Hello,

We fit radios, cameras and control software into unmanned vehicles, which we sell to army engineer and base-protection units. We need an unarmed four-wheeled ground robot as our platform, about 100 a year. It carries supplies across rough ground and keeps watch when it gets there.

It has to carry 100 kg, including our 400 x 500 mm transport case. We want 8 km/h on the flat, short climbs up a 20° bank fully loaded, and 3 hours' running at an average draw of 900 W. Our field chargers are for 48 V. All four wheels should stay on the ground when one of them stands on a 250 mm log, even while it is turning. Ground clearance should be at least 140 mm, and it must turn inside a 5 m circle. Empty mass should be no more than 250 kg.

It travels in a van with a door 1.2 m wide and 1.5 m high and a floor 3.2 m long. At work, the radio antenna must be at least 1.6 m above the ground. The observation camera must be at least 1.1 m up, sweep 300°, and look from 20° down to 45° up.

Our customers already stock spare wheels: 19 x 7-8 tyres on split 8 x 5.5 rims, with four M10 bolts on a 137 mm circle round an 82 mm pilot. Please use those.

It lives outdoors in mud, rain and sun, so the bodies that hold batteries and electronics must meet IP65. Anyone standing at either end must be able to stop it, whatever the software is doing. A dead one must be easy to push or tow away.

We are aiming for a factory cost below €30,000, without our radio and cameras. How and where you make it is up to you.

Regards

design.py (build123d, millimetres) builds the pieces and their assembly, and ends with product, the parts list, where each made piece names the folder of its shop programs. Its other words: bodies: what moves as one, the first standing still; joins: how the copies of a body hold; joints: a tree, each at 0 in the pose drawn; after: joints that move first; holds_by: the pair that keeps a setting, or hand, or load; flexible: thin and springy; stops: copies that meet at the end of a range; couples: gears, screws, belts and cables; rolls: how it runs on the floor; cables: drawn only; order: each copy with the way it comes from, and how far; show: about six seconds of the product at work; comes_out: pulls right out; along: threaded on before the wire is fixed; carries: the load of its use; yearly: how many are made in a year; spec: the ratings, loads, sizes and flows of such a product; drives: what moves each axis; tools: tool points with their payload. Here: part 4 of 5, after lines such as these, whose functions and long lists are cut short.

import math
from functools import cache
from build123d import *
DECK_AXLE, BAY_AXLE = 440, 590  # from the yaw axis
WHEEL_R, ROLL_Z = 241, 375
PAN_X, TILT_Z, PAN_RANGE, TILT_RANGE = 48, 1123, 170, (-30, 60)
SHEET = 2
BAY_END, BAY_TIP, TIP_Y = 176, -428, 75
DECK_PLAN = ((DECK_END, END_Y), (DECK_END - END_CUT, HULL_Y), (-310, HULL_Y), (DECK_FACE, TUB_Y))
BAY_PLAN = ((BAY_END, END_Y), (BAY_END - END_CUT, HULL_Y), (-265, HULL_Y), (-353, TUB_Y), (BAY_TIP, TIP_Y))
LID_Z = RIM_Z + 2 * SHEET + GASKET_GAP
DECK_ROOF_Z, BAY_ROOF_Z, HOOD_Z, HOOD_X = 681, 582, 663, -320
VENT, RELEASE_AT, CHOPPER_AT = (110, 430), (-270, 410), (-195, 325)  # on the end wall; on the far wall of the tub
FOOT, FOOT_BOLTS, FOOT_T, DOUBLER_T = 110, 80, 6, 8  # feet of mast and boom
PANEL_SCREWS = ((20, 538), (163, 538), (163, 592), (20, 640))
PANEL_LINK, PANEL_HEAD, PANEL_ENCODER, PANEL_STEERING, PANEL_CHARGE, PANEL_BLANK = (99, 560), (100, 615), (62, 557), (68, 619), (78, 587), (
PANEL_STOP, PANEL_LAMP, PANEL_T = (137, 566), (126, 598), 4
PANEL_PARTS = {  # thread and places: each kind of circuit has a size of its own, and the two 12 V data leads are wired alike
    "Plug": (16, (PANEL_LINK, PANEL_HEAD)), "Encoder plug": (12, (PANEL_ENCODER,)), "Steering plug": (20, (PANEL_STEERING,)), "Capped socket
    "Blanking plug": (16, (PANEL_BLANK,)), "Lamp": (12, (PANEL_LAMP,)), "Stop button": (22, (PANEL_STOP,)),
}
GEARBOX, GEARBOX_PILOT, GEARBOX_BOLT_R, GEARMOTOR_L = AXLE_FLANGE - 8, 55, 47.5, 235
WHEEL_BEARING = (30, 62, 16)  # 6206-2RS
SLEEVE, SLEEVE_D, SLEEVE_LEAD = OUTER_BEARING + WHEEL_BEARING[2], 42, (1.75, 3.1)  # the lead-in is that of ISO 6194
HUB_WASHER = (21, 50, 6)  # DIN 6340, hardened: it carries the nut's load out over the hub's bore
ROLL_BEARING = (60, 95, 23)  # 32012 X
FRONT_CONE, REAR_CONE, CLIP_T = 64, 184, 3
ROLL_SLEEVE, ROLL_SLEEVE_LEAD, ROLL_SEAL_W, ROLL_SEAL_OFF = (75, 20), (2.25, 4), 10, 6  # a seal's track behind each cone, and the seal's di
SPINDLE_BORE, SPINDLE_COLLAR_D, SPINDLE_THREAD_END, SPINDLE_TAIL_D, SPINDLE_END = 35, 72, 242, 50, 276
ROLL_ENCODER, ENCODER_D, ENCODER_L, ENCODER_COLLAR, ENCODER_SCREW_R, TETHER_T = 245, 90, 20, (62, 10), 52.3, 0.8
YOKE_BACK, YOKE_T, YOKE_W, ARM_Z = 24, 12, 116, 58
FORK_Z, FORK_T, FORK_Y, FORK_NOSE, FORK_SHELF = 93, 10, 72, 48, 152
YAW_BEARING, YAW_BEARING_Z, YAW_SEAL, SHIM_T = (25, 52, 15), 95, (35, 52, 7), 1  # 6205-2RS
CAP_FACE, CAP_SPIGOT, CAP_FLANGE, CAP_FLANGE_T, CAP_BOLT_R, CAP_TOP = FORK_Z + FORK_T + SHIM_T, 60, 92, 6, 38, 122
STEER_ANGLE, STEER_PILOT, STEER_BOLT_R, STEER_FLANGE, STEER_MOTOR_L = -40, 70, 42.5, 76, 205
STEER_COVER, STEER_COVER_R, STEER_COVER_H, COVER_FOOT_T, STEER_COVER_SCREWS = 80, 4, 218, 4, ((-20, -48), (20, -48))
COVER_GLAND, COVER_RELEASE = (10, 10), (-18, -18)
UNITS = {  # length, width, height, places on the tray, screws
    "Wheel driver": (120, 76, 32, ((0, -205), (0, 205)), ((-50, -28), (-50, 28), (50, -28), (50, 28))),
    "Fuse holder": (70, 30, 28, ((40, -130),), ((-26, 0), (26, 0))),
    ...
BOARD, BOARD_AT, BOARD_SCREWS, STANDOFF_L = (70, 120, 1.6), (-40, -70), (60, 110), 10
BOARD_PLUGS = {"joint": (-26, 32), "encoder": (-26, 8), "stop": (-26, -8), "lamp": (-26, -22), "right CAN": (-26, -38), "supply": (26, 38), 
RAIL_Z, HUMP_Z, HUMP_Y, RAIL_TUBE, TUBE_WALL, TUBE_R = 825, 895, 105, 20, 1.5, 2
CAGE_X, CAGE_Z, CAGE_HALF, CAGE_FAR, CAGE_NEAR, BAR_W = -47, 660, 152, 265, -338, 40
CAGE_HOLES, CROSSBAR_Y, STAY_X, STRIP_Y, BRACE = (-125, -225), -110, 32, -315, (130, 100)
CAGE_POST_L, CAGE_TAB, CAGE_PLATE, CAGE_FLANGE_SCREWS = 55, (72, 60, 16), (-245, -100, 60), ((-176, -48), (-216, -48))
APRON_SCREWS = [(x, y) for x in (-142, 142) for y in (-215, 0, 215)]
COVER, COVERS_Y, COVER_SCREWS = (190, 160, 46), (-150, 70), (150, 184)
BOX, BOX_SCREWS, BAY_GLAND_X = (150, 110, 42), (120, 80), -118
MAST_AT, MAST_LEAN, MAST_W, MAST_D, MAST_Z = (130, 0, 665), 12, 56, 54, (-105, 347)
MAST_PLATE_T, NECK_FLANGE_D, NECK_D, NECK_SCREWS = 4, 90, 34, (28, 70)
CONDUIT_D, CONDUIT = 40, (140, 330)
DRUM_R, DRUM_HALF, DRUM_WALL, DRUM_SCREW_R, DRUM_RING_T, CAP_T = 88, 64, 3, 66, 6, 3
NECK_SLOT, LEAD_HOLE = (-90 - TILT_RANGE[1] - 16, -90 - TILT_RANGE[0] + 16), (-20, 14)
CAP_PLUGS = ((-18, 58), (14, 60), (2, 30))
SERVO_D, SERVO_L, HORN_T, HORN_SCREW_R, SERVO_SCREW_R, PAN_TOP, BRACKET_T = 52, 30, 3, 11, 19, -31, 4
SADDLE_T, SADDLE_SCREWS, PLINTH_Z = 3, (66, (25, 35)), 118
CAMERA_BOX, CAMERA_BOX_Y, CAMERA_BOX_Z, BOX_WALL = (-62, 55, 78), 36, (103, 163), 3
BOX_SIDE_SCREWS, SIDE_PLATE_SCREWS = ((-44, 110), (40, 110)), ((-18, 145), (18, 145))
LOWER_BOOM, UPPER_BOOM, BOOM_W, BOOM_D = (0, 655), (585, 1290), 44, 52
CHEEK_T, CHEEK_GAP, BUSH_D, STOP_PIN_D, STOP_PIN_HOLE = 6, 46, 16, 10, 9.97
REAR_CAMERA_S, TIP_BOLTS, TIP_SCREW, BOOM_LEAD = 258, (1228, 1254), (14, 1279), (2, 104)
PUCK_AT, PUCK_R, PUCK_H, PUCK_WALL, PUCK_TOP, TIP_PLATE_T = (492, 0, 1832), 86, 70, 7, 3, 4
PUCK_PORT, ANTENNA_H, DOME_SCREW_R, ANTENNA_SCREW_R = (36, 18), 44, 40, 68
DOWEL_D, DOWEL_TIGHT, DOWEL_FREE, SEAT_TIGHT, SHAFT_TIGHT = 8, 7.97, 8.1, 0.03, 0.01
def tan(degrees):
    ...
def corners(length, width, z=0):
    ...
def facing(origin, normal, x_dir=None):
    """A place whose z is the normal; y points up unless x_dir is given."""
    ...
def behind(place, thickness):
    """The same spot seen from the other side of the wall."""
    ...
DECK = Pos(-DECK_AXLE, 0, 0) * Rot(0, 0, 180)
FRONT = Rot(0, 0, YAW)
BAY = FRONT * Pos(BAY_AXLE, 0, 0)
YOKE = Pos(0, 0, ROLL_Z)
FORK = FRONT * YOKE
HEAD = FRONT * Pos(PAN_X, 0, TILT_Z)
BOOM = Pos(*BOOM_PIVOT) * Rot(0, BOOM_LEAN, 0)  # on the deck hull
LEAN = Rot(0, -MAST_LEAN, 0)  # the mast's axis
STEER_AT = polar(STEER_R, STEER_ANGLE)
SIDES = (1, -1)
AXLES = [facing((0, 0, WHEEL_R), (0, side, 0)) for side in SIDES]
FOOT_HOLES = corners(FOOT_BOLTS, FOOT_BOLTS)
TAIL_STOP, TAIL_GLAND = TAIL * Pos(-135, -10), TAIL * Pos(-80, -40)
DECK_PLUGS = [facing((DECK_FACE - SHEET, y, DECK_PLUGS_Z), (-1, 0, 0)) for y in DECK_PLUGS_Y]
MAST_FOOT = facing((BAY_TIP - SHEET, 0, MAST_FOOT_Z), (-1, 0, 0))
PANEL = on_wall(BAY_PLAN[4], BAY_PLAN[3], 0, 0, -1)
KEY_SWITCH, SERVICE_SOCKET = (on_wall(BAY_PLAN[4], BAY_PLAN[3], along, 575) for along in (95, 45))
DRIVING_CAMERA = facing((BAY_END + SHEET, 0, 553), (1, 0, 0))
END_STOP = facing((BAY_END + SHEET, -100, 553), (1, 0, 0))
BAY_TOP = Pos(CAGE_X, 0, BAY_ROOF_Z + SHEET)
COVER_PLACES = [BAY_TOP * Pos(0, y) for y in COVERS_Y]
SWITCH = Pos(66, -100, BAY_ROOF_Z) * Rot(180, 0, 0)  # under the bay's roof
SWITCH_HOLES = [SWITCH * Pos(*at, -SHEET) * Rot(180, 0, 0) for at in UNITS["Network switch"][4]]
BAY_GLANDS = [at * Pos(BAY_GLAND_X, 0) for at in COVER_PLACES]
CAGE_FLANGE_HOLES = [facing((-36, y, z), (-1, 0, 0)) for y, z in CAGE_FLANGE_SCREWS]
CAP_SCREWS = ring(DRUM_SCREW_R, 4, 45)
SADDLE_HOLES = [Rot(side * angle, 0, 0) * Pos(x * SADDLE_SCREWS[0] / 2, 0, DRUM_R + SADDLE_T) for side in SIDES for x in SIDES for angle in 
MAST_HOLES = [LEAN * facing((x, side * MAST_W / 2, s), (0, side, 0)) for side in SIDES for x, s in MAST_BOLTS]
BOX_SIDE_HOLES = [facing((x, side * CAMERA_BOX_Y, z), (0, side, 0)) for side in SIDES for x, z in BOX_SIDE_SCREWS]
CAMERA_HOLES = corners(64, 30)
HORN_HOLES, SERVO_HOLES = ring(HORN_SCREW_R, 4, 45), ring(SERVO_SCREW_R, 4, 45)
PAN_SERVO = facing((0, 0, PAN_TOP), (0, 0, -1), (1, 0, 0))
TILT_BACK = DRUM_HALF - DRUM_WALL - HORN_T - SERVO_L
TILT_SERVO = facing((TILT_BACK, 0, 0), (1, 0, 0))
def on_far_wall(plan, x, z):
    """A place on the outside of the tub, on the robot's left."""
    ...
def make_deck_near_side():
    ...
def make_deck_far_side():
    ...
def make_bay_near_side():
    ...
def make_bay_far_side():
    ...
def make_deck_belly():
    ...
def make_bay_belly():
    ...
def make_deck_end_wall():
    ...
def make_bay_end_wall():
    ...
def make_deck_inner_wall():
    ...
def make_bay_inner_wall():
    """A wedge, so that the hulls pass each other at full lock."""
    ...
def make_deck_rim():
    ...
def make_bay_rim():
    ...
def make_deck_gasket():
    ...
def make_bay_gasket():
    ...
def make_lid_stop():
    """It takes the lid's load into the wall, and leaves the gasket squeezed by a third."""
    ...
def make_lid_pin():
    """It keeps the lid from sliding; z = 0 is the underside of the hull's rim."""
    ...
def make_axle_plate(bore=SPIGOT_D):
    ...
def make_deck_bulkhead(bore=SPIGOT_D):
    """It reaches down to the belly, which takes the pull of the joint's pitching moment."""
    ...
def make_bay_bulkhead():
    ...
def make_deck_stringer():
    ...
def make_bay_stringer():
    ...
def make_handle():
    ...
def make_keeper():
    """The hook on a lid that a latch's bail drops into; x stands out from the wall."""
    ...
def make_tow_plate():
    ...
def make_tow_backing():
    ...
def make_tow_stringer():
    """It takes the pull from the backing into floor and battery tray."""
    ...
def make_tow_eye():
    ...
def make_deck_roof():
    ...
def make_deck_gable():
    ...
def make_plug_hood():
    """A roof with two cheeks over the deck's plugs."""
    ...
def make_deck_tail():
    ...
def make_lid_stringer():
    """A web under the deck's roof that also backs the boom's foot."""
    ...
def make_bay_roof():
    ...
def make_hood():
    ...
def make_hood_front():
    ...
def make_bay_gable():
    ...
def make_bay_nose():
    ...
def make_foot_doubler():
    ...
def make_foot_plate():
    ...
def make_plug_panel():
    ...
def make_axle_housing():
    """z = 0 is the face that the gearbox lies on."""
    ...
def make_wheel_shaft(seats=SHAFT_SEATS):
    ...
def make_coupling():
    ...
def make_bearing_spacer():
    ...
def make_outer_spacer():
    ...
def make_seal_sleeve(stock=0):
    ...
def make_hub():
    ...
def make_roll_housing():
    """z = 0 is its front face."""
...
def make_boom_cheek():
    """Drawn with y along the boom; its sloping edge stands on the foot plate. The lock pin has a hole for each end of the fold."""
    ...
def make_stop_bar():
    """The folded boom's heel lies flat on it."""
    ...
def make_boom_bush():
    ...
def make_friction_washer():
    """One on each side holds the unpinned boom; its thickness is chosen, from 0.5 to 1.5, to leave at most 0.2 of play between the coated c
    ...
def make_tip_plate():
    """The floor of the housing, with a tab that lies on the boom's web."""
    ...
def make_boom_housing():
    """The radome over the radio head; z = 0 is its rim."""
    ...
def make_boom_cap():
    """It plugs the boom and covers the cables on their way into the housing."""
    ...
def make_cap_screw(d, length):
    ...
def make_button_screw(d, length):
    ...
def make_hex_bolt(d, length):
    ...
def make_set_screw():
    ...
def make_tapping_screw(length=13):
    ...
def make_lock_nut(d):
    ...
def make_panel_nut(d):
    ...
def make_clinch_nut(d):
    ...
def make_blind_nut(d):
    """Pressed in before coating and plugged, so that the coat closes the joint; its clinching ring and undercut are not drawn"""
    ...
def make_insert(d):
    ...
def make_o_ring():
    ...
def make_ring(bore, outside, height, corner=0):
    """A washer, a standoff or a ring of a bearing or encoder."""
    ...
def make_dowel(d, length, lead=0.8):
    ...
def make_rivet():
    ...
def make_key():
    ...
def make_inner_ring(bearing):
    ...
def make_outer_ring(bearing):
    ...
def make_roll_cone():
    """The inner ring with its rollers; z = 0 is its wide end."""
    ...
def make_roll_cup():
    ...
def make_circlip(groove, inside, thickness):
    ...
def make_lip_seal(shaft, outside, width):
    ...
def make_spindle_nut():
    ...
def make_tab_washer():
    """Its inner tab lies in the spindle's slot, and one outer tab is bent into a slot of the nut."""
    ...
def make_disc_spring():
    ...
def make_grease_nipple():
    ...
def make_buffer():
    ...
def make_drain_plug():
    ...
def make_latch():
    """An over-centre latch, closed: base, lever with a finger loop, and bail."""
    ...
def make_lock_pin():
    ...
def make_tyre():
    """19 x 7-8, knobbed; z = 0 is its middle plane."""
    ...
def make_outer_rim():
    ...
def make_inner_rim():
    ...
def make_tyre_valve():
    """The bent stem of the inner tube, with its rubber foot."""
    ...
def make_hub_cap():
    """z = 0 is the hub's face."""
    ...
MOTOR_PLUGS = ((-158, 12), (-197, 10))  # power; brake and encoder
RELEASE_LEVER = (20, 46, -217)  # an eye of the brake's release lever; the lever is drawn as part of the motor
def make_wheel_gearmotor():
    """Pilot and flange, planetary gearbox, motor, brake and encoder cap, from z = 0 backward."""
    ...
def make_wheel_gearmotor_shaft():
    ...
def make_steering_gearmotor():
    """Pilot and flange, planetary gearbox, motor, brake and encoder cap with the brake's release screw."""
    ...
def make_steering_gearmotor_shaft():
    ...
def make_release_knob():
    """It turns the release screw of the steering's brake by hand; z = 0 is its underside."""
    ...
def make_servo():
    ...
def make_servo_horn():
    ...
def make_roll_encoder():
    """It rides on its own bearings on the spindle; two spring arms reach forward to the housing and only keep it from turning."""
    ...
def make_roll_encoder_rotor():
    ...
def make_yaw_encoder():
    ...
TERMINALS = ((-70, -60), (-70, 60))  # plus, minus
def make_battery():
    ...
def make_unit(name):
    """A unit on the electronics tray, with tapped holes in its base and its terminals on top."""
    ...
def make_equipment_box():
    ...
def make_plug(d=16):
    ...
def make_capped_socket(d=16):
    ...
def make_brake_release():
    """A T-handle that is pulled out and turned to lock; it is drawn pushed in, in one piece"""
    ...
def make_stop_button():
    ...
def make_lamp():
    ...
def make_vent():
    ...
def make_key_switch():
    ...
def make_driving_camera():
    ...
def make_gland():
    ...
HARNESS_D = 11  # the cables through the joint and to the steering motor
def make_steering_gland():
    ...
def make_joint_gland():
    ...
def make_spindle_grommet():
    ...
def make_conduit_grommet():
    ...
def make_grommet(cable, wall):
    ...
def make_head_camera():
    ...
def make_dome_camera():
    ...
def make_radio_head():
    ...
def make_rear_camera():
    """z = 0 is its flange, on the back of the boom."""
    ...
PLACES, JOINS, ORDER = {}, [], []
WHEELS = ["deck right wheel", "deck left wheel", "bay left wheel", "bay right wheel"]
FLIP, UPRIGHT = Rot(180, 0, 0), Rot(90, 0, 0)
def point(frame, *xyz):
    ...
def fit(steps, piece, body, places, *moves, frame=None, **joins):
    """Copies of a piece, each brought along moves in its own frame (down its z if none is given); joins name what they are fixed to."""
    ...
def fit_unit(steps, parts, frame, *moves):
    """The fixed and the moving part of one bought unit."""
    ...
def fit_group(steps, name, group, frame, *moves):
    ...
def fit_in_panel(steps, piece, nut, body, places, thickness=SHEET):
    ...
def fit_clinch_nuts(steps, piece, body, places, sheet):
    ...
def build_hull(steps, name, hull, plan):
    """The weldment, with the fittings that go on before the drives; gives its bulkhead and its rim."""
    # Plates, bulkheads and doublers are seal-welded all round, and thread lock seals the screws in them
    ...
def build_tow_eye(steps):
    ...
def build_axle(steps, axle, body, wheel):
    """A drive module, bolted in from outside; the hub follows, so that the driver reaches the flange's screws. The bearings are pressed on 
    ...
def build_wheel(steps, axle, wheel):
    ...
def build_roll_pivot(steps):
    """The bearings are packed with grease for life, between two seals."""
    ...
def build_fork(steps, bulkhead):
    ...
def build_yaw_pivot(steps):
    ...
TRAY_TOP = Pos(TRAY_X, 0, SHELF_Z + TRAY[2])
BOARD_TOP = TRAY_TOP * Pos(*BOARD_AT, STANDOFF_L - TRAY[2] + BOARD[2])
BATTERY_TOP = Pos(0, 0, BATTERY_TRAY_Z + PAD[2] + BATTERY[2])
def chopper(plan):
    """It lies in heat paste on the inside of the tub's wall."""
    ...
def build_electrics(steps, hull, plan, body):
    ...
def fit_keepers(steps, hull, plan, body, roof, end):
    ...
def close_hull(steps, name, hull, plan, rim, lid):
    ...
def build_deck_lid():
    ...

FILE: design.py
def build_cage(steps):
    level, cage, body = BAY * Pos(CAGE_X, 0, CAGE_Z - RAIL_TUBE / 2), [], "bay hull"
    across, outer = Rot(0, 0, 90), CAGE_HALF + BAR_W
    side = fit(cage, "Cage side bar", body, level * Pos(-outer, CAGE_FAR))
    rear, front = fit(cage, "Cage end bar", body, [level * Pos(x, CAGE_NEAR) * across for x in (-CAGE_HALF, outer)], weld=side)
    crossbar = fit(cage, "Cage crossbar", body, level * Pos(-CAGE_HALF, CROSSBAR_Y - RAIL_TUBE / 2), weld=[rear, front])
    stay = fit(cage, "Cage stay", body, level * Pos(STAY_X + RAIL_TUBE / 2, STRIP_Y) * across, weld=crossbar)
    fit(cage, "Cage skirt", body, level * Pos((STAY_X - RAIL_TUBE / 2 - CAGE_HALF) / 2, STRIP_Y, RAIL_TUBE / 2) * across, (0, 0, 80), weld=[rear, *stay])
    for turn, bar in ((Pos(), rear), (Rot(0, 180, 0), front)):
        fit(cage, "Cage brace", body, level * turn * Pos(-CAGE_HALF, CAGE_FAR - BRACE[1]) * Rot(0, 0, BRACE_ANGLE), (0, 0, 50), frame=level, weld=[bar, *side])
    fit(cage, "Cage post", body, [level * Pos(end * (outer - RAIL_TUBE / 2), CAGE_FAR + 2, -RAIL_TUBE / 2) * Rot(0, 90, 0) for end in SIDES], (50, 0, 0), weld=side)
    fit(cage, "Cage tab", body, level * Pos(outer - CAGE_TAB[2] / 2 - 3, CAGE_TAB[0], RAIL_TUBE / 2), weld=[front])
    fit(cage, "Guard rod", body, level * Pos(0, CAGE_FAR + BAR_W), (0, 50, 0), weld=side)
    for turn, bar in ((Pos(), front), (Rot(0, 0, 180), rear)):
        fit(cage, "Cage apron", body, BAY * BAY_TOP * turn, (0, 0, -50), weld=[bar])
    plate = level * Pos(BAR_W / 2 - outer, 0, RAIL_TUBE / 2)
    fit(cage, "Cage plate", body, plate)
    fit(cage, "Tapping screw", body, [plate * Pos(0, y, 3) for y in CAGE_HOLES])
    fit(cage, "Cage screw", body, [plate * at for at in CAGE_FLANGE_HOLES])
    fit(cage, "Lock nut M5", body, [behind(plate * at, 3) for at in CAGE_FLANGE_HOLES], (0, 0, 8), (0, 30, 0))
    fit_group(steps, "cage", cage, BAY, (0, 0, 110))
    fit(steps, "Frame screw, thread lock", body, [BAY * BAY_TOP * Pos(*at, SHEET) for at in APRON_SCREWS], (0, 0, 110))


NECK = FRONT * Pos(PAN_X, 0, MAST_AT[2] + MAST_Z[1] + MAST_PLATE_T)
CONDUIT_AXIS = FRONT * Pos(*MAST_AT) * LEAN * Pos(-(MAST_D + CONDUIT_D) / 2, 0)
DRUM_CAP = HEAD * facing((-DRUM_HALF, 0, 0), (-1, 0, 0))


def build_head(steps):
    head, drum, cap, camera, box, servos = [], [], [], [], [], []
    fit(head, "Servo bracket", "head pan", HEAD)
    for servo, horn in ((HEAD * PAN_SERVO, "bay hull"), (HEAD * TILT_SERVO, "head tilt")):
        servos += fit_unit(head, [("Head servo", "head pan", servo), ("Head servo horn", horn, servo)], servo, (0, 0, 50))[:1]
        fit(head, "Servo screw, thread lock", "head pan", [behind(servo * at, BRACKET_T) for at in SERVO_HOLES], (0, 0, 70))
    fit(head, "Drum shutter", "head pan", HEAD, (0, 0, -50), glue=servos[:1])  # in sealant; its ends curl in to let the drum's ring pass
    shell = fit(drum, "Drum", "head tilt", HEAD)
    fit(drum, "Drum end", "head tilt", HEAD * TILT_SERVO * Pos(0, 0, SERVO_L + HORN_T), weld=shell)
    fit(drum, "Drum ring", "head tilt", DRUM_CAP, weld=shell)
    fit(drum, "Lead grommet", "head tilt", HEAD * Pos(LEAD_HOLE[0], 0, DRUM_R), snap=shell)
    fit_group(head, "drum", drum, HEAD, (140, 0, 0))
    fit(head, "Unit screw, nylon patch", "head tilt", [HEAD * TILT_SERVO * at * Pos(0, 0, SERVO_L + HORN_T + DRUM_WALL) for at in HORN_HOLES])
    fit(head, "Neck", "bay hull", NECK, (0, 0, -50))
    fit(head, "Neck screw, thread lock", "bay hull", [NECK * at * FLIP for at in HORN_HOLES], (0, 0, 70))
    fit(camera, "Saddle", "head tilt", HEAD)
    fit(camera, "Head camera", "head tilt", HEAD * Pos(0, 0, PLINTH_Z))
    fit(camera, "Unit screw, nylon patch", "head tilt", [behind(HEAD * Pos(0, 0, PLINTH_Z) * at, 4) for at in CAMERA_HOLES], (0, 0, 70))
    fit_group(head, "head camera", camera, HEAD, (0, 0, 50))
    fit(head, "Saddle screw", "head tilt", [HEAD * at for at in SADDLE_HOLES], (0, 0, 80))
    fit(box, "Camera box", "head tilt", HEAD)
    fit(box, "Side plate", "head tilt", HEAD, (-40, 0, 0))
    fit(box, "Tapping screw", "head tilt", [HEAD * facing((CAMERA_BOX[0] - BOX_WALL, y, z), (-1, 0, 0)) for y, z in SIDE_PLATE_SCREWS])
    fit_group(head, "camera box", box, HEAD, (0, 0, 80))
    fit(head, "Tapping screw", "head tilt", [HEAD * at for at in BOX_SIDE_HOLES])
    fit(cap, "Drum cap", "head tilt", DRUM_CAP)
    for piece, at in zip(("Spare socket", "Spare socket", "Plug"), CAP_PLUGS):
        fit_in_panel(cap, piece, "Panel nut M16", "head tilt", [DRUM_CAP * Pos(*at, CAP_T)], CAP_T)
    fit_group(head, "drum cap", cap, DRUM_CAP, (0, 0, 60))
    fit(head, "Drum cap screw, thread lock", "head tilt", [DRUM_CAP * at * Pos(0, 0, CAP_T) for at in CAP_SCREWS])
    fit_group(steps, "head", head, HEAD, (0, 0, 50))
    fit(steps, "Head screw, thread lock", "bay hull", [behind(NECK * at, MAST_PLATE_T) for at in corners(*NECK_SCREWS)], (0, 0, 30))


def build_bay_lid():
    lid, mast, panel, body = [], [], [], "bay hull"
    roof = fit(lid, "Bay roof", body, BAY)
    nose = fit(lid, "Bay nose", body, BAY, (90, 0, 0), weld=roof)
    gable = fit(lid, "Bay gable", body, BAY, (-190, 0, 0), weld=roof)
    fit(lid, "Foot doubler", body, BAY * MAST_FOOT * Pos(0, 0, -SHEET), (0, 140, 0), weld=gable)
    front = fit(lid, "Hood front", body, BAY * Pos(HOOD_X, 0), (0, 0, 100), weld=roof)
    fit(lid, "Hood", body, BAY, (0, 0, 100), weld=gable + front)
    fit(lid, "Bay rim", body, BAY * Pos(0, 0, LID_Z - SHEET), (0, 0, -50), weld=roof + nose + gable)
    fit_keepers(lid, BAY, BAY_PLAN, body, roof, nose)
    fit_clinch_nuts(lid, "Blind nut M6", body, [BAY * BAY_TOP * Pos(*at) for at in APRON_SCREWS], roof)
    fit_clinch_nuts(lid, "Blind nut M4", body, [BAY * cover * at for cover in COVER_PLACES for at in corners(*COVER_SCREWS)], roof)
    face = BAY * PANEL * Pos(0, 0, -SHEET)
    fit(panel, "Plug panel", body, face, glue=gable)  # bedded in adhesive sealant
    for piece, (nut, spots) in PANEL_PARTS.items():
        fit_in_panel(panel, piece, f"Panel nut M{nut}", body, [face * Pos(*at) for at in spots], PANEL_T)
    fit_group(lid, "plug panel", panel, face, (0, 0, -30), (-40, 0, -20), (0, -150, 0))
    fit(lid, "Sealing screw M4, thread lock", body, [BAY * PANEL * Pos(*at) for at in PANEL_SCREWS])
    fit_in_panel(lid, "Key switch", "Panel nut M22", body, [BAY * KEY_SWITCH])
    fit_in_panel(lid, "Service socket", "Panel nut M12", body, [BAY * SERVICE_SOCKET])
    fit_in_panel(lid, "Driving camera", "Panel nut M16", body, [BAY * DRIVING_CAMERA])
    fit_in_panel(lid, "Stop button", "Panel nut M22", body, [BAY * END_STOP])
    fit_in_panel(lid, "Gland", "Panel nut M16", body, [BAY * at for at in BAY_GLANDS])
    fit(lid, "Network switch", body, BAY * SWITCH, (0, 0, 90))
    fit(lid, "Sealing screw M4, thread lock", body, [BAY * at for at in SWITCH_HOLES])
    for name, cover in zip(("Video computer", "Modem"), COVER_PLACES):
        fit(lid, name, body, BAY * cover, (0, 0, 100))
        fit(lid, "Sealing screw M4, thread lock", body, [behind(BAY * cover * at, SHEET) for at in corners(*BOX_SCREWS)], (0, 0, 90))
        fit(lid, "Equipment cover", body, BAY * cover, (0, 0, 100))
        fit(lid, "Cover screw, thread lock", body, [BAY * cover * at for at in corners(*COVER_SCREWS, SHEET)], (0, 0, 100))
    build_cage(lid)
    foot, base = BAY * MAST_FOOT, FRONT * Pos(*MAST_AT)
    plate = fit(mast, "Foot plate", body, foot)
    channel = fit(mast, "Mast", body, base, (-50, 0, 0), weld=plate)
    fit(mast, "Clinch nut M6", body, [behind(base * at, SHEET) for at in MAST_HOLES], (0, 0, 20), press=channel)
    fit(mast, "Mast plate", body, NECK * Pos(0, 0, -MAST_PLATE_T), weld=channel)
    conduit = fit(mast, "Conduit", body, CONDUIT_AXIS * Pos(0, 0, CONDUIT[0]), (-50, 0, 0), weld=channel)
    fit(mast, "Conduit grommet", body, [CONDUIT_AXIS * Pos(0, 0, s) * turn for s, turn in zip(CONDUIT, (FLIP, Pos()))], (0, 0, 13), (-60, 0, 0), press=conduit)
    fit(mast, "Bright screw M6, thread lock", body, [base * at for at in MAST_HOLES])
    build_head(mast)
    fit_group(lid, "mast", mast, foot, (0, 0, 60))
    fit(lid, "Foot screw, thread lock", body, [foot * at * Pos(0, 0, FOOT_T) for at in FOOT_HOLES], (0, 0, 90))
    return lid


def build_robot():
    axles, bay = [hull * axle for hull in (DECK, BAY) for axle in AXLES], []
    _, deck_rim = build_hull(ORDER, "Deck", DECK, DECK_PLAN)
    build_tow_eye(ORDER)
    for axle, wheel in zip(axles[:2], WHEELS[:2]):
        build_axle(ORDER, axle, "deck hull", wheel)
    build_roll_pivot(ORDER)
    bulkhead, bay_rim = build_hull(bay, "Bay", BAY, BAY_PLAN)
    for axle, wheel in zip(axles[2:], WHEELS[2:]):
        build_axle(bay, axle, "bay hull", wheel)
    build_fork(bay, bulkhead)
    fit_group(ORDER, "bay hull", bay, FRONT, (260, 0, 0))
    build_yaw_pivot(ORDER)
    build_electrics(ORDER, DECK, DECK_PLAN, "deck hull")
    build_electrics(ORDER, BAY, BAY_PLAN, "bay hull")
    close_hull(ORDER, "Deck", DECK, DECK_PLAN, deck_rim, build_deck_lid())
    close_hull(ORDER, "Bay", BAY, BAY_PLAN, bay_rim, build_bay_lid())
    for axle, wheel in zip(axles, WHEELS):
        build_wheel(ORDER, axle, wheel)
    return axles


WHEEL_AXES = build_robot()


# ================================================================ cables
def leg(body, frame, *points):
    """A stretch of cable that one body carries, by its corners."""
    return [(body, Vector(point(frame, *at))) for at in points]


def cable(d, finish, *legs):
    """Corners within a body are bent to 3.2 diameters; from one body to the next the cable hangs free."""
    stations, through = [station for one in legs for station in one], []
    for k, (body, here) in enumerate(stations):
        ways = [(b - a).normalized() for (one, a), (other, b) in zip(stations[max(k - 1, 0):k + 1], stations[max(k - 1, 0) + 1:k + 2]) if one == other]
        reach = 3.2 * d * tan(ways[0].get_angle(ways[-1]) / 2)
        ends = [(here - ways[0] * reach, ways[0]), (here + ways[-1] * reach, ways[-1])] if reach > 0.5 else [(here, ways[0])]
        through += [[body, [round(v, 1) for v in at], [round(v, 4) for v in heading]] for at, heading in ends]
    return {"d": d, "finish": finish, "through": through}


def on_unit(name, x, y, z=None, k=0):
    """A point of a unit on the tray, on its top unless z is given."""
    return point(TRAY_TOP, *(Vector(UNITS[name][3][k]) + (x, y, UNITS[name][2] if z is None else z)))


def arch(start, end, z):
    """From the top of one terminal to the top of another."""
    return start, (*start[:2], z), (*end[:2], z), end


def hub(plug, hull):
    """A plug of the controller board; the deck hull has a terminal block in its place."""
    return point(BOARD_TOP, *BOARD_PLUGS[plug], 0) if hull is BAY else on_unit("Terminal block", *BOARD_PLUGS[plug])


def rise(at, z):
    return at, (*at[:2], z)


def inward(place, depth, run):
    """From the back of a panel part straight in."""
    return point(place, 0, 0, -depth), point(place, 0, 0, -depth - run)


SHEATH, RED, GREY = "black rubber", "#b3261e plastic", "#b9b6b0 plastic"
PLUS, MINUS = (point(BATTERY_TOP, *at, 10) for at in TERMINALS)


def hull_cables(hull, plan, body):
    """Battery to busbar, the charge return, busbar to chopper and drivers, drivers to motors, the stop circuit, and the brakes' release cable."""
    wire = lambda d, finish, *points: cable(d, finish, leg(body, hull, *points))
    plug_z, relay, release = WHEEL_R + 44, lambda x, y: on_unit("Stop relay", x, y), on_far_wall(plan, *RELEASE_AT)
    far, (eye_x, eye_z, eye) = math.copysign(1, release.position.Y), RELEASE_LEVER
    dump = lambda x: point(chopper(plan), far * x, -UNITS["Brake chopper"][1] / 2, 10)
    cables = [wire(7, RED, *arch(PLUS, on_unit("Fuse holder", 20, 0), 540)), wire(7, RED, *arch(on_unit("Fuse holder", -20, 5), on_unit("Contactor", -11, 0), 555)),
              wire(7, RED, *arch(on_unit("Contactor", 11, 0), on_unit("Busbar", 18, -18), 555)), wire(7, SHEATH, *arch(MINUS, on_unit("Busbar", -18, 18), 535)),
              wire(4, GREY, *arch(hub("coil", hull), relay(20, -12), 522)), wire(4, GREY, *rise(relay(12, -12), 530), (-175, -30, 530), on_unit("Contactor", -6, 20, 35)),
              wire(5, RED, *arch(on_unit("Busbar", -25, -14), relay(24, 2), 524)),
              wire(4, SHEATH, *arch(on_unit("Fuse holder", -4, -8), on_unit("Busbar", -4, 14), 538)),
              wire(4, GREY, *arch(hub("right CAN", hull), on_unit("Wheel driver", -50, 10), 535)),
              wire(4, GREY, *arch(on_unit("Wheel driver", 50, 24), point(BATTERY_TOP, -60, -150, 0), 530)),
              wire(7, SHEATH, *rise(on_unit("Busbar", -14, far * 6), 548), (-304, far * 150, 548), (-304, far * 150, 440), (dump(40)[0], far * 200, 420), (*dump(40)[:2], 385), dump(40)),
              wire(3, GREY, *rise(relay(-24, -12), 520), (-284, far * 120, 520), (-284, far * 120, 445), (*dump(10)[:2], 400), dump(10)),
              wire(3, GREY, *rise(relay(-24, 0), 526), (-290, far * 135, 526), (-290, far * 135, 430), *inward(release * Pos(0, 5), 34, 25)[::-1]),
              wire(5, SHEATH, *inward(release, 34, 55), (-190, far * 170, 290), (-110, far * 180, 280), (eye_x, far * 180, WHEEL_R + eye_z + 4), (eye_x, far * 120, WHEEL_R + eye_z), (eye_x, far * (GEARBOX + eye + 2), WHEEL_R + eye_z)),
              wire(2, "stainless steel", *((eye_x, side * (GEARBOX + eye - 2), WHEEL_R + eye_z) for side in SIDES))]
    for k, side in enumerate((-1, 1)):
        cables.append(wire(9, SHEATH, *arch(on_unit("Busbar", 25, side * 22), on_unit("Wheel driver", 50, -side * 8, k=k), 545)))
        cables.append(wire(5, GREY, *arch(relay(-14, side * 12), on_unit("Wheel driver", -50, side * 22, k=k), 540)))
        for (z, half), d, x, y, turn in zip(MOTOR_PLUGS, (9, 6), (-150, -170), (-10, 13), (-92, -102)):
            outlet, motor_y = on_unit("Wheel driver", 60, side * y, 16, k), side * (GEARBOX + z)
            cables.append(wire(d, SHEATH, (-half, motor_y, plug_z), (x, motor_y, plug_z), (x, outlet[1], 390), (turn, outlet[1], 440), (turn, *outlet[1:]), outlet))
    return cables


def joint_cable(deck, bay):
    """Through the hollow spindle, across the yaw axis in a bow that gives it slack, and in at the bay hull's gland."""
    return cable(HARNESS_D, SHEATH, leg("deck hull", DECK, *deck, (SPINDLE_END - DECK_AXLE, 0, ROLL_Z)), leg("yoke", YOKE, (-YOKE_BACK - 14, 0, 0), (2 - YOKE_BACK, 0, 0)),
                 leg("bay hull", FORK, (44, -22, 0), (58, -22, 0)), leg("bay hull", BAY, (BAY_TIP - 42, 0, ROLL_Z), *bay))


def deck_cables():
    wire = lambda d, finish, *points: cable(d, finish, leg("deck hull", DECK, *points))
    encoder = ROLL_ENCODER + ENCODER_L / 2 - DECK_AXLE
    return [wire(4, GREY, *arch(hub("left CAN", DECK), on_unit("Wheel driver", -50, -10, k=1), 545)),
            wire(4, GREY, *rise(hub("stop", DECK), 560), *inward(TAIL_STOP, 36, 40)[::-1]),
            wire(4, GREY, *rise(hub("encoder", DECK), 528), (-342, -75, 528), (-342, -75, 490), (-358, -10, 445), (-300, 0, 446), (encoder, 0, 446), (encoder, 0, ROLL_Z + ENCODER_D / 2)),
            wire(6, SHEATH, *inward(DECK_PLUGS[1], 14, 50), *rise(on_unit("Fuse holder", -12, -8), 580)[::-1])]


def bay_cables():
    wire = lambda d, finish, *points: cable(d, finish, leg("bay hull", BAY, *points))
    port = lambda y, side=-1: point(SWITCH, side * UNITS["Network switch"][0] / 2, -y, 12)
    ports = lambda y: ((0, *port(y)[1:]), port(y))
    back = lambda at, depth=14, run=25: inward(PANEL * Pos(*at, -SHEET), depth, run)
    key = lambda x, run: inward(KEY_SWITCH * Pos(x, 0), 34, run)
    cables = [wire(5, RED, *rise(on_unit("Fuse holder", -28, -8), 556), (-290, -30, 556), *key(5, 40)[::-1]),
              wire(5, RED, *key(-5, 22), *rise(on_unit("Converter", 18, 19), 545)[::-1]),
              wire(5, SHEATH, *arch(on_unit("Converter", 18, -15), on_unit("Busbar", -25, 2), 548)),
              wire(5, SHEATH, *arch(on_unit("Converter", -24, -20), hub("supply", BAY), 556)),
              wire(5, SHEATH, *rise(on_unit("Converter", -14, 10), 570), *ports(48)),
              wire(6, SHEATH, *arch(on_unit("Busbar", 18, -2), on_unit("Steering driver", 23, 0), 565)),
              wire(4, GREY, *arch(hub("left CAN", BAY), on_unit("Steering driver", -17, -32), 535)),
              wire(4, GREY, *arch(on_unit("Steering driver", -17, 30), on_unit("Wheel driver", -50, -10, k=1), 535)),
              wire(5, GREY, *arch(on_unit("Stop relay", 14, 12), on_unit("Steering driver", 23, -26), 528)),
              wire(4, GREY, *rise(hub("link", BAY), 570), *ports(0)),
              wire(4, GREY, *rise(hub("stop", BAY), 528), *back(PANEL_STOP, 36, 18)[::-1]),
              wire(4, GREY, *rise(hub("end stop", BAY), 508), *inward(END_STOP, 36, 40)[::-1]),
              wire(3, GREY, *rise(hub("lamp", BAY), 520), (-325, -150, 545), *back(PANEL_LAMP, 16, 25)[::-1]),
              wire(4, GREY, *rise(hub("encoder", BAY), 545), *back(PANEL_ENCODER)[::-1]),
              wire(HARNESS_D, SHEATH, *rise(on_unit("Steering driver", -23, -20), 550), (-335, 10, 560), *back(PANEL_STEERING, run=50)[::-1]),
              wire(6, SHEATH, *back(PANEL_LINK, run=60), *ports(-32)),
              wire(6, SHEATH, *back(PANEL_HEAD, run=35), (-335, -125, 570), *ports(-16)),
              wire(5, SHEATH, *inward(SERVICE_SOCKET, 14, 45), (-300, 40, 572), *ports(16)),
              wire(6, SHEATH, *back(PANEL_CHARGE, run=30), (-300, -138, 560), *rise(on_unit("Fuse holder", -12, -8), 560)[::-1]),
              wire(5, SHEATH, port(0, 1), (125, *port(0)[1:]), *inward(DRIVING_CAMERA, 18, 35)[::-1])]
    for gland, cover, side, y in zip(BAY_GLANDS, COVER_PLACES, (-1, 1), (-48, 32)):
        loop = [point(gland, 0, *at) for at in ((0, -28), (0, 50), (side * 40, 50), (side * 40, 11))]
        cables.append(wire(6, SHEATH, *ports(y)[::-1], *loop, point(cover, -BOX[0] / 2, side * 40, 11)))
    return cables


def outside_cables():
    """The leads to the deck and to the head hang free, with slack for the whole range; the points of their loops are given on the bay hull"""
    nose = lambda at, run: leg("bay hull", BAY * PANEL * Pos(*at, -SHEET), (0, 0, 22), (0, 0, 22 + run))
    front = lambda *points: leg("bay hull", FRONT, *points)
    steer = leg("bay hull", FORK * Pos(*STEER_AT, FORK_Z + FORK_T) * Pos(*COVER_GLAND), (0, 0, STEER_COVER_H + 70), (0, 0, STEER_MOTOR_L))
    conduit = leg("bay hull", CONDUIT_AXIS, (0, 0, CONDUIT[1] + 24), (0, 0, 60))
    return [cable(HARNESS_D, GREY, nose(PANEL_STEERING, 38), front((135, -185, 766)), steer),
            cable(4, SHEATH, nose(PANEL_ENCODER, 30), front((110, -160, 504), (50, -130, 504)), leg("bay hull", FORK, (21, -45, CAP_TOP + 6), (9, -19, CAP_TOP + 6))),
            cable(9, SHEATH, nose(PANEL_LINK, 45), front((90, -215, 560), (20, -190, 560)), leg("deck hull", DECK * DECK_PLUGS[0], (0, 0, 26), (0, 0, 22))),
            cable(7, GREY, nose(PANEL_HEAD, 60), front((60, -150, 660), (66, -30, 670)), conduit[::-1], front((-20, 42, 992), (-10, 92, 952), (-42, 112, 990), (-52, 50, 1052)),
                  leg("head tilt", DRUM_CAP * Pos(*CAP_PLUGS[2], CAP_T), (0, -50, 46), (0, 0, 46), (0, 0, 22)))]


def head_cables():
    back = lambda k, y, run: leg("head tilt", DRUM_CAP * Pos(*CAP_PLUGS[k], CAP_T), (0, y, -14), (0, y, -14 - run))
    camera = lambda y: leg("head tilt", HEAD, (LEAD_HOLE[0], y, DRUM_R - 10), (LEAD_HOLE[0], y, PLINTH_Z))
    servo, r = TILT_BACK + 12, SERVO_D / 2
    return [cable(4, SHEATH, back(2, 3, 33), camera(-3)), cable(3, SHEATH, back(0, 0, 20), camera(3)),
            cable(4, SHEATH, back(2, -3, 20), leg("head pan", HEAD, (5, 0, 52), (servo, 0, 52), (servo, 0, r))),
            cable(3, SHEATH, back(1, 0, 20), leg("head pan", HEAD, (5, -20, 52), (servo + 8, -10, 52), (servo + 8, 0, r))),
            cable(4, SHEATH, leg("head pan", HEAD, (servo, r, 0), (servo, 48, 0), (servo, 48, PAN_TOP - 12), (0, 48, PAN_TOP - 12), (0, r, PAN_TOP - 12)))]


def boom_cables():
    boom, puck = (lambda *points, frame=frame: leg("boom", DECK * frame, *points) for frame in (BOOM, Pos(*PUCK_AT)))
    top, port = UPPER_BOOM[1] + 40, PUCK_PORT[0]
    return [cable(7, SHEATH, puck((58, -3, port), (100, -3, port)), boom((0, -3, top), (0, -3, 700), (-8, -3, 560), (-8, -3, 215), (BOOM_LEAD[0], 5, 160), (BOOM_LEAD[0], 5, BOOM_LEAD[1]), (BOOM_LEAD[0], -70, BOOM_LEAD[1]), (16, -80, 40)),
                  leg("deck hull", DECK, point(TAIL_GLAND, 0, 0, 32), point(TAIL_GLAND, 0, 0, -45), *inward(DECK_PLUGS[0], 14, 350)[::-1])),
            cable(4, SHEATH, puck((58, 4, port), (100, 4, port)), boom((0, 4, top), (0, 4, REAR_CAMERA_S + 70), (0, 3, REAR_CAMERA_S), (BOOM_D / 2, 0, REAR_CAMERA_S))),
            cable(5, SHEATH, puck((0, 0, 0), (0, 0, TIP_PLATE_T + 10)))]


# Each hull has a 48 V bus of its own, and the two are never joined: battery, 100 A fuse, contactor, busbar (16 mm2 cores); from the busbar's fuses two-core 4 mm2 to each wheel driver
#   (20 A, 40 A peak) and to the brake chopper, and 2.5 mm2 to the steering driver (20 A peak). Each battery charges from the socket of its own hull, through a 15 A fuse, and back by a 2.5 mm2 lead
#   from the fuse holder's minus stud to the busbar's minus; the charger ends at 53.3 V, which leaves room for braking. Both batteries report on the CAN bus, and the board shares the torque between the axles by their charge.
# Braking: what a battery refuses, or cannot get past an open contactor, the chopper burns from 56 V on: 1.2 kW for 20 s in each hull. Its thermal switch is in the stop circuit.
# 12 V, 10 A: from the converter, which the bay's battery feeds through a self-resetting 5 A breaker and the key switch, to the controller board (1.5 A) and the network switch (8 A).
# Each wheel motor: phases in a 9 mm cable, brake, Hall sensors and encoder in a 6 mm one, to its wheel driver. Steering motor, brake and encoder: one 11 mm hybrid cable
#   by the panel to the steering driver. All five drivers take their orders on the board's CAN bus, from which they are isolated.
# Stop circuit: 12 V runs through the bay's two buttons, then the deck's, to the coils of contactor and stop relay in both hulls, and back through the board's transistor, which a watchdog timer
#   holds on only while the controller pulses it. When a stop relay drops, it takes the torque off its drivers and cuts their brakes' supply, whatever contactor, bus and software do.
#   The mirror contacts of contactor and relay go to the board, which does not start again while one of them is stuck.
# Recovery: each hull's release handle opens both of its wheel brakes by one Bowden cable, and breaks the stop circuit while it is out. The steering's brake opens by the knob on its cover; before each start the board tries the shut brake with the motor.
# Yaw encoder and lamp: to the board. Roll encoder and the deck's button, coils, contacts and CAN: to the terminal block, and by the joint's ten-core cable to the board.
# The switch gives 12 V and data in one cable each to video computer, modem, driving camera, head (camera and both servos), boom (radio head, dome and rear camera) and service socket.
# Cables are tied to stringers, tray and boom, and those to a lid have a plug and a loop that lets it lift; ties, plugs and loops are not drawn
CABLES = [
    *hull_cables(DECK, DECK_PLAN, "deck hull"), *hull_cables(BAY, BAY_PLAN, "bay hull"), *deck_cables(), *bay_cables(), *outside_cables(), *head_cables(), *boom_cables(),
    joint_cable([*rise(hub("joint", DECK), 545), (-330, -38, 545), (-330, -42, 448), (-122, -42, 448), (-122, 0, ROLL_Z)], [(-345, 0, ROLL_Z), (-345, -38, 525), *rise(hub("joint", BAY), 525)[::-1]]),
]


def copies(name, piece):
    return [place * piece for place in PLACES[name]]


if __name__ == "__main__":
    assembly = Compound(children=[
        PLACES["Deck belly"][0] * make_deck_belly(),  # Deck belly-1
        PLACES["Deck near side"][0] * make_deck_near_side(),  # Deck near side-1
        PLACES["Deck far side"][0] * make_deck_far_side(),  # Deck far side-1
        PLACES["Deck end wall"][0] * make_deck_end_wall(),  # Deck end wall-1
        PLACES["Deck inner wall"][0] * make_deck_inner_wall(),  # Deck inner wall-1
        *copies("Axle plate", make_axle_plate()),  # Axle plate
        PLACES["Deck bulkhead"][0] * make_deck_bulkhead(),  # Deck bulkhead-1
        *copies("Buffer lug", make_buffer_lug()),  # Buffer lug
        *copies("Battery tray", make_battery_tray()),  # Battery tray
        *copies("Clinch nut M6", make_clinch_nut(6)),  # Clinch nut M6
        *copies("Deck stringer", make_deck_stringer()),  # Deck stringer
        PLACES["Tow backing"][0] * make_tow_backing(),  # Tow backing-1
        *copies("Tow stringer", make_tow_stringer()),  # Tow stringer
        *copies("Deck rim", make_deck_rim()),  # Deck rim
        *copies("Lid stop", make_lid_stop()),  # Lid stop
        *copies("Lid pin", make_lid_pin()),  # Lid pin
        *copies("Blind nut M4", make_blind_nut(4)),  # Blind nut M4
        *copies("Blind nut M6", make_blind_nut(6)),  # Blind nut M6
        *copies("Drain plug", make_drain_plug()),  # Drain plug
        *copies("Brake release", make_brake_release()),  # Brake release
        *copies("Vent", make_vent()),  # Vent
        *copies("Panel nut M12", make_panel_nut(12)),  # Panel nut M12
        *copies("Handle", make_handle()),  # Handle
        *copies("Handle screw, thread lock", make_button_screw(6, 12)),  # Handle screw, thread lock
        PLACES["Tow plate"][0] * make_tow_plate(),  # Tow plate-1
        PLACES["Tow eye"][0] * make_tow_eye(),  # Tow eye-1
        *copies("Tow bolt, thread lock", make_hex_bolt(8, 20)),  # Tow bolt, thread lock
        *copies("Axle housing", make_axle_housing()),  # Axle housing
        *copies("O-ring", make_o_ring()),  # O-ring
        *copies("Wheel bearing inner ring", make_inner_ring(WHEEL_BEARING)),  # Wheel bearing inner ring
        *copies("Wheel bearing outer ring", make_outer_ring(WHEEL_BEARING)),  # Wheel bearing outer ring
        *copies("Wheel shaft", make_wheel_shaft()),  # Wheel shaft
        *copies("Key", make_key()),  # Key
        *copies("Coupling", make_coupling()),  # Coupling
        *copies("Set screw, thread lock", make_set_screw()),  # Set screw, thread lock
        *copies("Bearing spacer", make_bearing_spacer()),  # Bearing spacer
        *copies("Outer spacer", make_outer_spacer()),  # Outer spacer
        *copies("Wheel circlip", make_circlip(65, 55, 2)),  # Wheel circlip
        *copies("Seal sleeve", make_seal_sleeve()),  # Seal sleeve
        *copies("Wheel seal", make_lip_seal(SLEEVE_D, WHEEL_BEARING[1], 8)),  # Wheel seal
        *copies("Wheel gearmotor", make_wheel_gearmotor()),  # Wheel gearmotor
        *copies("Wheel gearmotor shaft", make_wheel_gearmotor_shaft()),  # Wheel gearmotor shaft
        *copies("Gearbox screw, thread lock", make_cap_screw(6, 20)),  # Gearbox screw, thread lock
        *copies("Axle screw, thread lock", make_cap_screw(8, 20)),  # Axle screw, thread lock
        *copies("Hub", make_hub()),  # Hub
        *copies("Hub washer", make_ring(*HUB_WASHER)),  # Hub washer
        *copies("Lock nut M20", make_lock_nut(20)),  # Lock nut M20
        *copies("Hub cap", make_hub_cap()),  # Hub cap
        PLACES["Roll housing"][0] * make_roll_housing(),  # Roll housing-1

        *copies("Roll circlip", make_circlip(98.5, 86, CLIP_T)),  # Roll circlip
        *copies("Roll bearing cone", make_roll_cone()),  # Roll bearing cone
        *copies("Roll bearing cup", make_roll_cup()),  # Roll bearing cup
        *copies("Roll seal", make_lip_seal(ROLL_SLEEVE[0], ROLL_BEARING[1], ROLL_SEAL_W)),  # Roll seal
        *copies("Roll flange bolt, thread lock", make_hex_bolt(10, 25)),  # Roll flange bolt, thread lock
        PLACES["Grease nipple"][0] * make_grease_nipple(),  # Grease nipple-1
        *copies("Buffer", make_buffer()),  # Buffer
        PLACES["Yoke back"][0] * make_yoke_back(),  # Yoke back-1
        PLACES["Spindle"][0] * make_spindle(),  # Spindle-1
        PLACES["Lower arm"][0] * make_lower_arm(),  # Lower arm-1
        PLACES["Upper arm"][0] * make_upper_arm(),  # Upper arm-1
        *copies("Pin boss", make_pin_boss()),  # Pin boss
        *copies("Stop block", make_stop_block()),  # Stop block
        *copies("Yoke cheek", make_yoke_cheek()),  # Yoke cheek
        PLACES["Spindle grommet"][0] * make_spindle_grommet(),  # Spindle grommet-1
        *copies("Dowel", make_dowel(DOWEL_D, 20)),  # Dowel
        PLACES["Sector"][0] * make_sector(),  # Sector-1
        *copies("Sector screw, thread lock", make_button_screw(8, 25)),  # Sector screw, thread lock
        *copies("Roll sleeve", make_roll_sleeve()),  # Roll sleeve
        PLACES["Tab washer"][0] * make_tab_washer(),  # Tab washer-1
        PLACES["Spindle nut"][0] * make_spindle_nut(),  # Spindle nut-1
        PLACES["Roll encoder"][0] * make_roll_encoder(),  # Roll encoder-1
        PLACES["Roll encoder rotor"][0] * make_roll_encoder_rotor(),  # Roll encoder rotor-1
        *copies("Roll encoder screw, thread lock", make_cap_screw(4, 8)),  # Roll encoder screw, thread lock
        PLACES["Bay belly"][0] * make_bay_belly(),  # Bay belly-1
        PLACES["Bay far side"][0] * make_bay_far_side(),  # Bay far side-1
        PLACES["Bay near side"][0] * make_bay_near_side(),  # Bay near side-1
        PLACES["Bay end wall"][0] * make_bay_end_wall(),  # Bay end wall-1
        PLACES["Bay inner wall"][0] * make_bay_inner_wall(),  # Bay inner wall-1
        PLACES["Bay bulkhead"][0] * make_bay_bulkhead(),  # Bay bulkhead-1
        *copies("Bay stringer", make_bay_stringer()),  # Bay stringer
        *copies("Bay rim", make_bay_rim()),  # Bay rim
        PLACES["Fork back"][0] * make_fork_back(),  # Fork back-1
        PLACES["Lower fork plate"][0] * make_lower_fork_plate(),  # Lower fork plate-1
        *copies("Stop pad", make_stop_pad()),  # Stop pad
        *copies("Fork web", make_fork_web()),  # Fork web
        PLACES["Upper fork plate"][0] * make_upper_fork_plate(),  # Upper fork plate-1
        *copies("Fork screw, thread lock", make_cap_screw(10, 25)),  # Fork screw, thread lock
        PLACES["Joint gland"][0] * make_joint_gland(),  # Joint gland-1
        *copies("Yaw pin", make_yaw_pin()),  # Yaw pin
        *copies("Yaw cap", make_yaw_cap()),  # Yaw cap
        *copies("Yaw shim", make_yaw_shim()),  # Yaw shim
        *copies("Yaw seal", make_lip_seal(*YAW_SEAL)),  # Yaw seal
        *copies("Yaw bearing inner ring", make_inner_ring(YAW_BEARING)),  # Yaw bearing inner ring
        *copies("Yaw bearing outer ring", make_outer_ring(YAW_BEARING)),  # Yaw bearing outer ring
        *copies("Yaw cap screw, thread lock", make_cap_screw(6, 16)),  # Yaw cap screw, thread lock
        PLACES["Magnet holder"][0] * make_magnet_holder(),  # Magnet holder-1
        PLACES["Encoder magnet"][0] * make_dowel(6, 3, 0.2),  # Encoder magnet-1
        PLACES["Yaw encoder"][0] * make_yaw_encoder(),  # Yaw encoder-1
        *copies("Yaw encoder screw, thread lock", make_cap_screw(3, 16)),  # Yaw encoder screw, thread lock
        PLACES["Steering gearmotor"][0] * make_steering_gearmotor(),  # Steering gearmotor-1
        PLACES["Steering gearmotor shaft"][0] * make_steering_gearmotor_shaft(),  # Steering gearmotor shaft-1
        *copies("Steering motor screw, thread lock", make_cap_screw(6, 16)),  # Steering motor screw, thread lock
        PLACES["Pinion"][0] * make_pinion(),  # Pinion-1
        PLACES["Pinion washer"][0] * make_ring(6.4, 24, 2),  # Pinion washer-1
        PLACES["Pinion screw, thread lock"][0] * make_cap_screw(6, 16),  # Pinion screw, thread lock-1
        PLACES["Pinion guard"][0] * make_pinion_guard(),  # Pinion guard-1
        *copies("Insert", make_insert(5)),  # Insert
        PLACES["Nipple insert"][0] * make_insert(6),  # Nipple insert-1
        PLACES["Sector wiper"][0] * make_sector_wiper(),  # Sector wiper-1
        *copies("Gear case screw, thread lock", make_cap_screw(5, 16)),  # Gear case screw, thread lock
        PLACES["Steering cover"][0] * make_steering_cover(),  # Steering cover-1
        PLACES["Steering cover top"][0] * make_steering_cover_top(),  # Steering cover top-1
        PLACES["Steering cover foot"][0] * make_steering_cover_foot(),  # Steering cover foot-1
        PLACES["Steering gland"][0] * make_steering_gland(),  # Steering gland-1
        *copies("Panel nut M20", make_panel_nut(20)),  # Panel nut M20
        PLACES["Release grommet"][0] * make_grommet(6, SHEET),  # Release grommet-1
        PLACES["Release knob"][0] * make_release_knob(),  # Release knob-1
        *copies("Gland", make_gland()),  # Gland
        *copies("Panel nut M16", make_panel_nut(16)),  # Panel nut M16
        *copies("Steering cover screw, thread lock", make_cap_screw(5, 20)),  # Steering cover screw, thread lock
        *copies("Battery pad", make_battery_pad()),  # Battery pad
        *copies("Battery", make_battery()),  # Battery
        *copies("Battery strap", make_battery_strap()),  # Battery strap
        *copies("Frame screw, thread lock", make_button_screw(6, 10)),  # Frame screw, thread lock
        *copies("Brake chopper", make_unit("Brake chopper")),  # Brake chopper
        *copies("Electronics tray", make_electronics_tray()),  # Electronics tray
        *copies("Wheel driver", make_unit("Wheel driver")),  # Wheel driver
        *copies("Unit screw, nylon patch", make_button_screw(4, 10)),  # Unit screw, nylon patch
        *copies("Fuse holder", make_unit("Fuse holder")),  # Fuse holder
        *copies("Contactor", make_unit("Contactor")),  # Contactor
        *copies("Busbar", make_unit("Busbar")),  # Busbar
        PLACES["Terminal block"][0] * make_unit("Terminal block"),  # Terminal block-1
        *copies("Stop relay", make_unit("Stop relay")),  # Stop relay
        *copies("Standoff", make_ring(3, 4.2, STANDOFF_L)),  # Standoff
        PLACES["Controller board"][0] * make_controller_board(),  # Controller board-1
        *copies("Board screw, nylon patch", make_cap_screw(3, 10)),  # Board screw, nylon patch
        PLACES["Converter"][0] * make_unit("Converter"),  # Converter-1
        PLACES["Steering driver"][0] * make_unit("Steering driver"),  # Steering driver-1
        PLACES["Deck roof"][0] * make_deck_roof(),  # Deck roof-1
        PLACES["Deck gable"][0] * make_deck_gable(),  # Deck gable-1
        PLACES["Deck tail"][0] * make_deck_tail(),  # Deck tail-1
        *copies("Foot doubler", make_foot_doubler()),  # Foot doubler
        *copies("Lid stringer", make_lid_stringer()),  # Lid stringer
        *copies("Keeper", make_keeper()),  # Keeper
        PLACES["Link plug"][0] * make_plug(),  # Link plug-1
        PLACES["Plug hood"][0] * make_plug_hood(),  # Plug hood-1
        PLACES["Deck socket"][0] * make_capped_socket(22),  # Deck socket-1
        PLACES["Earth screw, thread lock"][0] * make_button_screw(4, 8),  # Earth screw, thread lock-1
        *copies("Stop button", make_stop_button()),  # Stop button
        *copies("Panel nut M22", make_panel_nut(22)),  # Panel nut M22
        *copies("Deck bearer", make_deck_bearer()),  # Deck bearer
        *copies("Bearer washer", make_ring(6.4, 18, 1.6)),  # Bearer washer
        *copies("Bright screw M6, thread lock", make_button_screw(6, 12)),  # Bright screw M6, thread lock
        PLACES["Tread plate"][0] * make_tread_plate(),  # Tread plate-1
        *copies("Deck screw", make_button_screw(5, 14)),  # Deck screw
        *copies("Lock nut M5", make_lock_nut(5)),  # Lock nut M5
        *copies("Rail side", make_rail_side()),  # Rail side
        PLACES["Rail tail"][0] * make_rail_tail(),  # Rail tail-1
        PLACES["Rail head"][0] * make_rail_head(),  # Rail head-1
        *copies("Side tube", make_side_tube()),  # Side tube
        *copies("Corner tube", make_corner_tube()),  # Corner tube
        *copies("Rising tube", make_rising_tube()),  # Rising tube
        *copies("Top tube", make_top_tube()),  # Top tube
        *copies("Foot plate", make_foot_plate()),  # Foot plate
        *copies("Boom cheek", make_boom_cheek()),  # Boom cheek
        PLACES["Stop bar"][0] * make_stop_bar(),  # Stop bar-1
        PLACES["Stop pin"][0] * make_dowel(STOP_PIN_D, 60, 1),  # Stop pin-1
        *copies("Foot screw, thread lock", make_cap_screw(8, 16)),  # Foot screw, thread lock
        PLACES["Lower boom"][0] * make_lower_boom(),  # Lower boom-1
        PLACES["Heel block"][0] * make_heel_block(),  # Heel block-1
        PLACES["Lower back"][0] * make_lower_back(),  # Lower back-1
        PLACES["Boom grommet"][0] * make_grommet(7, SHEET),  # Boom grommet-1
        PLACES["Upper boom"][0] * make_upper_boom(),  # Upper boom-1
        PLACES["Upper back"][0] * make_upper_back(),  # Upper back-1
        *copies("Rivet", make_rivet()),  # Rivet
        PLACES["Rear camera"][0] * make_rear_camera(),  # Rear camera-1
        *copies("Cover screw, thread lock", make_button_screw(4, 8)),  # Cover screw, thread lock
        PLACES["Tip plate"][0] * make_tip_plate(),  # Tip plate-1
        PLACES["Dome camera"][0] * make_dome_camera(),  # Dome camera-1
        PLACES["Radio head"][0] * make_radio_head(),  # Radio head-1
        PLACES["Boom housing"][0] * make_boom_housing(),  # Boom housing-1
        *copies("Tapping screw", make_tapping_screw()),  # Tapping screw
        PLACES["Boom cap"][0] * make_boom_cap(),  # Boom cap-1
        *copies("Tip screw", make_button_screw(5, 16)),  # Tip screw
        PLACES["Boom bush"][0] * make_boom_bush(),  # Boom bush-1
        *copies("Friction washer", make_friction_washer()),  # Friction washer
        PLACES["Boom bolt"][0] * make_hex_bolt(10, 80),  # Boom bolt-1
        *copies("Disc spring", make_disc_spring()),  # Disc spring
        PLACES["Lock nut M10"][0] * make_lock_nut(10),  # Lock nut M10-1
        PLACES["Lock pin"][0] * make_lock_pin(),  # Lock pin-1
        PLACES["Deck gasket"][0] * make_deck_gasket(),  # Deck gasket-1
        *copies("Latch", make_latch()),  # Latch
        PLACES["Bay roof"][0] * make_bay_roof(),  # Bay roof-1
        PLACES["Bay nose"][0] * make_bay_nose(),  # Bay nose-1
        PLACES["Bay gable"][0] * make_bay_gable(),  # Bay gable-1
        PLACES["Hood front"][0] * make_hood_front(),  # Hood front-1
        PLACES["Hood"][0] * make_hood(),  # Hood-1
        PLACES["Plug panel"][0] * make_plug_panel(),  # Plug panel-1
        *copies("Plug", make_plug()),  # Plug
        PLACES["Encoder plug"][0] * make_plug(12),  # Encoder plug-1
        PLACES["Steering plug"][0] * make_plug(20),  # Steering plug-1
        PLACES["Capped socket"][0] * make_capped_socket(22),  # Capped socket-1
        PLACES["Blanking plug"][0] * make_capped_socket(),  # Blanking plug-1
        PLACES["Lamp"][0] * make_lamp(),  # Lamp-1
        *copies("Sealing screw M4, thread lock", make_button_screw(4, 8)),  # Sealing screw M4, thread lock
        PLACES["Key switch"][0] * make_key_switch(),  # Key switch-1
        PLACES["Service socket"][0] * make_capped_socket(12),  # Service socket-1
        PLACES["Driving camera"][0] * make_driving_camera(),  # Driving camera-1
        PLACES["Network switch"][0] * make_unit("Network switch"),  # Network switch-1
        PLACES["Video computer"][0] * make_equipment_box(),  # Video computer-1
        *copies("Equipment cover", make_equipment_cover()),  # Equipment cover
        PLACES["Modem"][0] * make_equipment_box(),  # Modem-1
        PLACES["Cage side bar"][0] * make_cage_side_bar(),  # Cage side bar-1
        *copies("Cage end bar", make_cage_end_bar()),  # Cage end bar
        PLACES["Cage crossbar"][0] * make_cage_crossbar(),  # Cage crossbar-1
        PLACES["Cage stay"][0] * make_cage_stay(),  # Cage stay-1
        PLACES["Cage skirt"][0] * make_cage_skirt(),  # Cage skirt-1
        *copies("Cage brace", make_cage_brace()),  # Cage brace
        *copies("Cage post", make_cage_post()),  # Cage post
        PLACES["Cage tab"][0] * make_cage_tab(),  # Cage tab-1
        PLACES["Guard rod"][0] * make_guard_rod(),  # Guard rod-1
        *copies("Cage apron", make_cage_apron()),  # Cage apron
        PLACES["Cage plate"][0] * make_cage_plate(),  # Cage plate-1
        *copies("Cage screw", make_button_screw(5, 10)),  # Cage screw
        PLACES["Mast"][0] * make_mast(),  # Mast-1
        PLACES["Mast plate"][0] * make_mast_plate(),  # Mast plate-1
        PLACES["Conduit"][0] * make_conduit(),  # Conduit-1
        *copies("Conduit grommet", make_conduit_grommet()),  # Conduit grommet
        PLACES["Servo bracket"][0] * make_servo_bracket(),  # Servo bracket-1
        *copies("Head servo", make_servo()),  # Head servo
        *copies("Head servo horn", make_servo_horn()),  # Head servo horn
        *copies("Servo screw, thread lock", make_cap_screw(3, 10)),  # Servo screw, thread lock
        PLACES["Drum shutter"][0] * make_drum_shutter(),  # Drum shutter-1
        PLACES["Drum"][0] * make_drum(),  # Drum-1
        PLACES["Drum end"][0] * make_drum_end(),  # Drum end-1
        PLACES["Drum ring"][0] * make_drum_ring(),  # Drum ring-1
        PLACES["Lead grommet"][0] * make_grommet(11, DRUM_WALL + 0.3),  # Lead grommet-1
        PLACES["Neck"][0] * make_neck(),  # Neck-1
        *copies("Neck screw, thread lock", make_cap_screw(4, 50)),  # Neck screw, thread lock
        PLACES["Saddle"][0] * make_saddle(),  # Saddle-1
        PLACES["Head camera"][0] * make_head_camera(),  # Head camera-1
        *copies("Saddle screw", make_tapping_screw(9.5)),  # Saddle screw
        PLACES["Camera box"][0] * make_camera_box(),  # Camera box-1
        PLACES["Side plate"][0] * make_side_plate(),  # Side plate-1
        PLACES["Drum cap"][0] * make_drum_cap(),  # Drum cap-1
        *copies("Spare socket", make_capped_socket()),  # Spare socket
        *copies("Drum cap screw, thread lock", make_button_screw(4, 10)),  # Drum cap screw, thread lock
        *copies("Head screw, thread lock", make_cap_screw(4, 12)),  # Head screw, thread lock
        PLACES["Bay gasket"][0] * make_bay_gasket(),  # Bay gasket-1
        *copies("Inner rim", make_inner_rim()),  # Inner rim
        *copies("Tyre valve", make_tyre_valve()),  # Tyre valve
        *copies("Tyre", make_tyre()),  # Tyre
        *copies("Outer rim", make_outer_rim()),  # Outer rim
        *copies("Rim bolt", make_hex_bolt(8, 16)),  # Rim bolt
        *copies("Lock nut M8", make_lock_nut(8)),  # Lock nut M8
        *copies("Wheel bolt, thread lock", make_hex_bolt(10, 25)),  # Wheel bolt, thread lock
    ])

OLIVE, BLACK, ZINC = "#3f4633 paint", "#1d1f1e paint", "zinc steel"
S235, S355, CRMO, AL5052 = "mild steel S235", "structural steel S355", "alloy steel 42CrMo4", "aluminium 5052-H32"
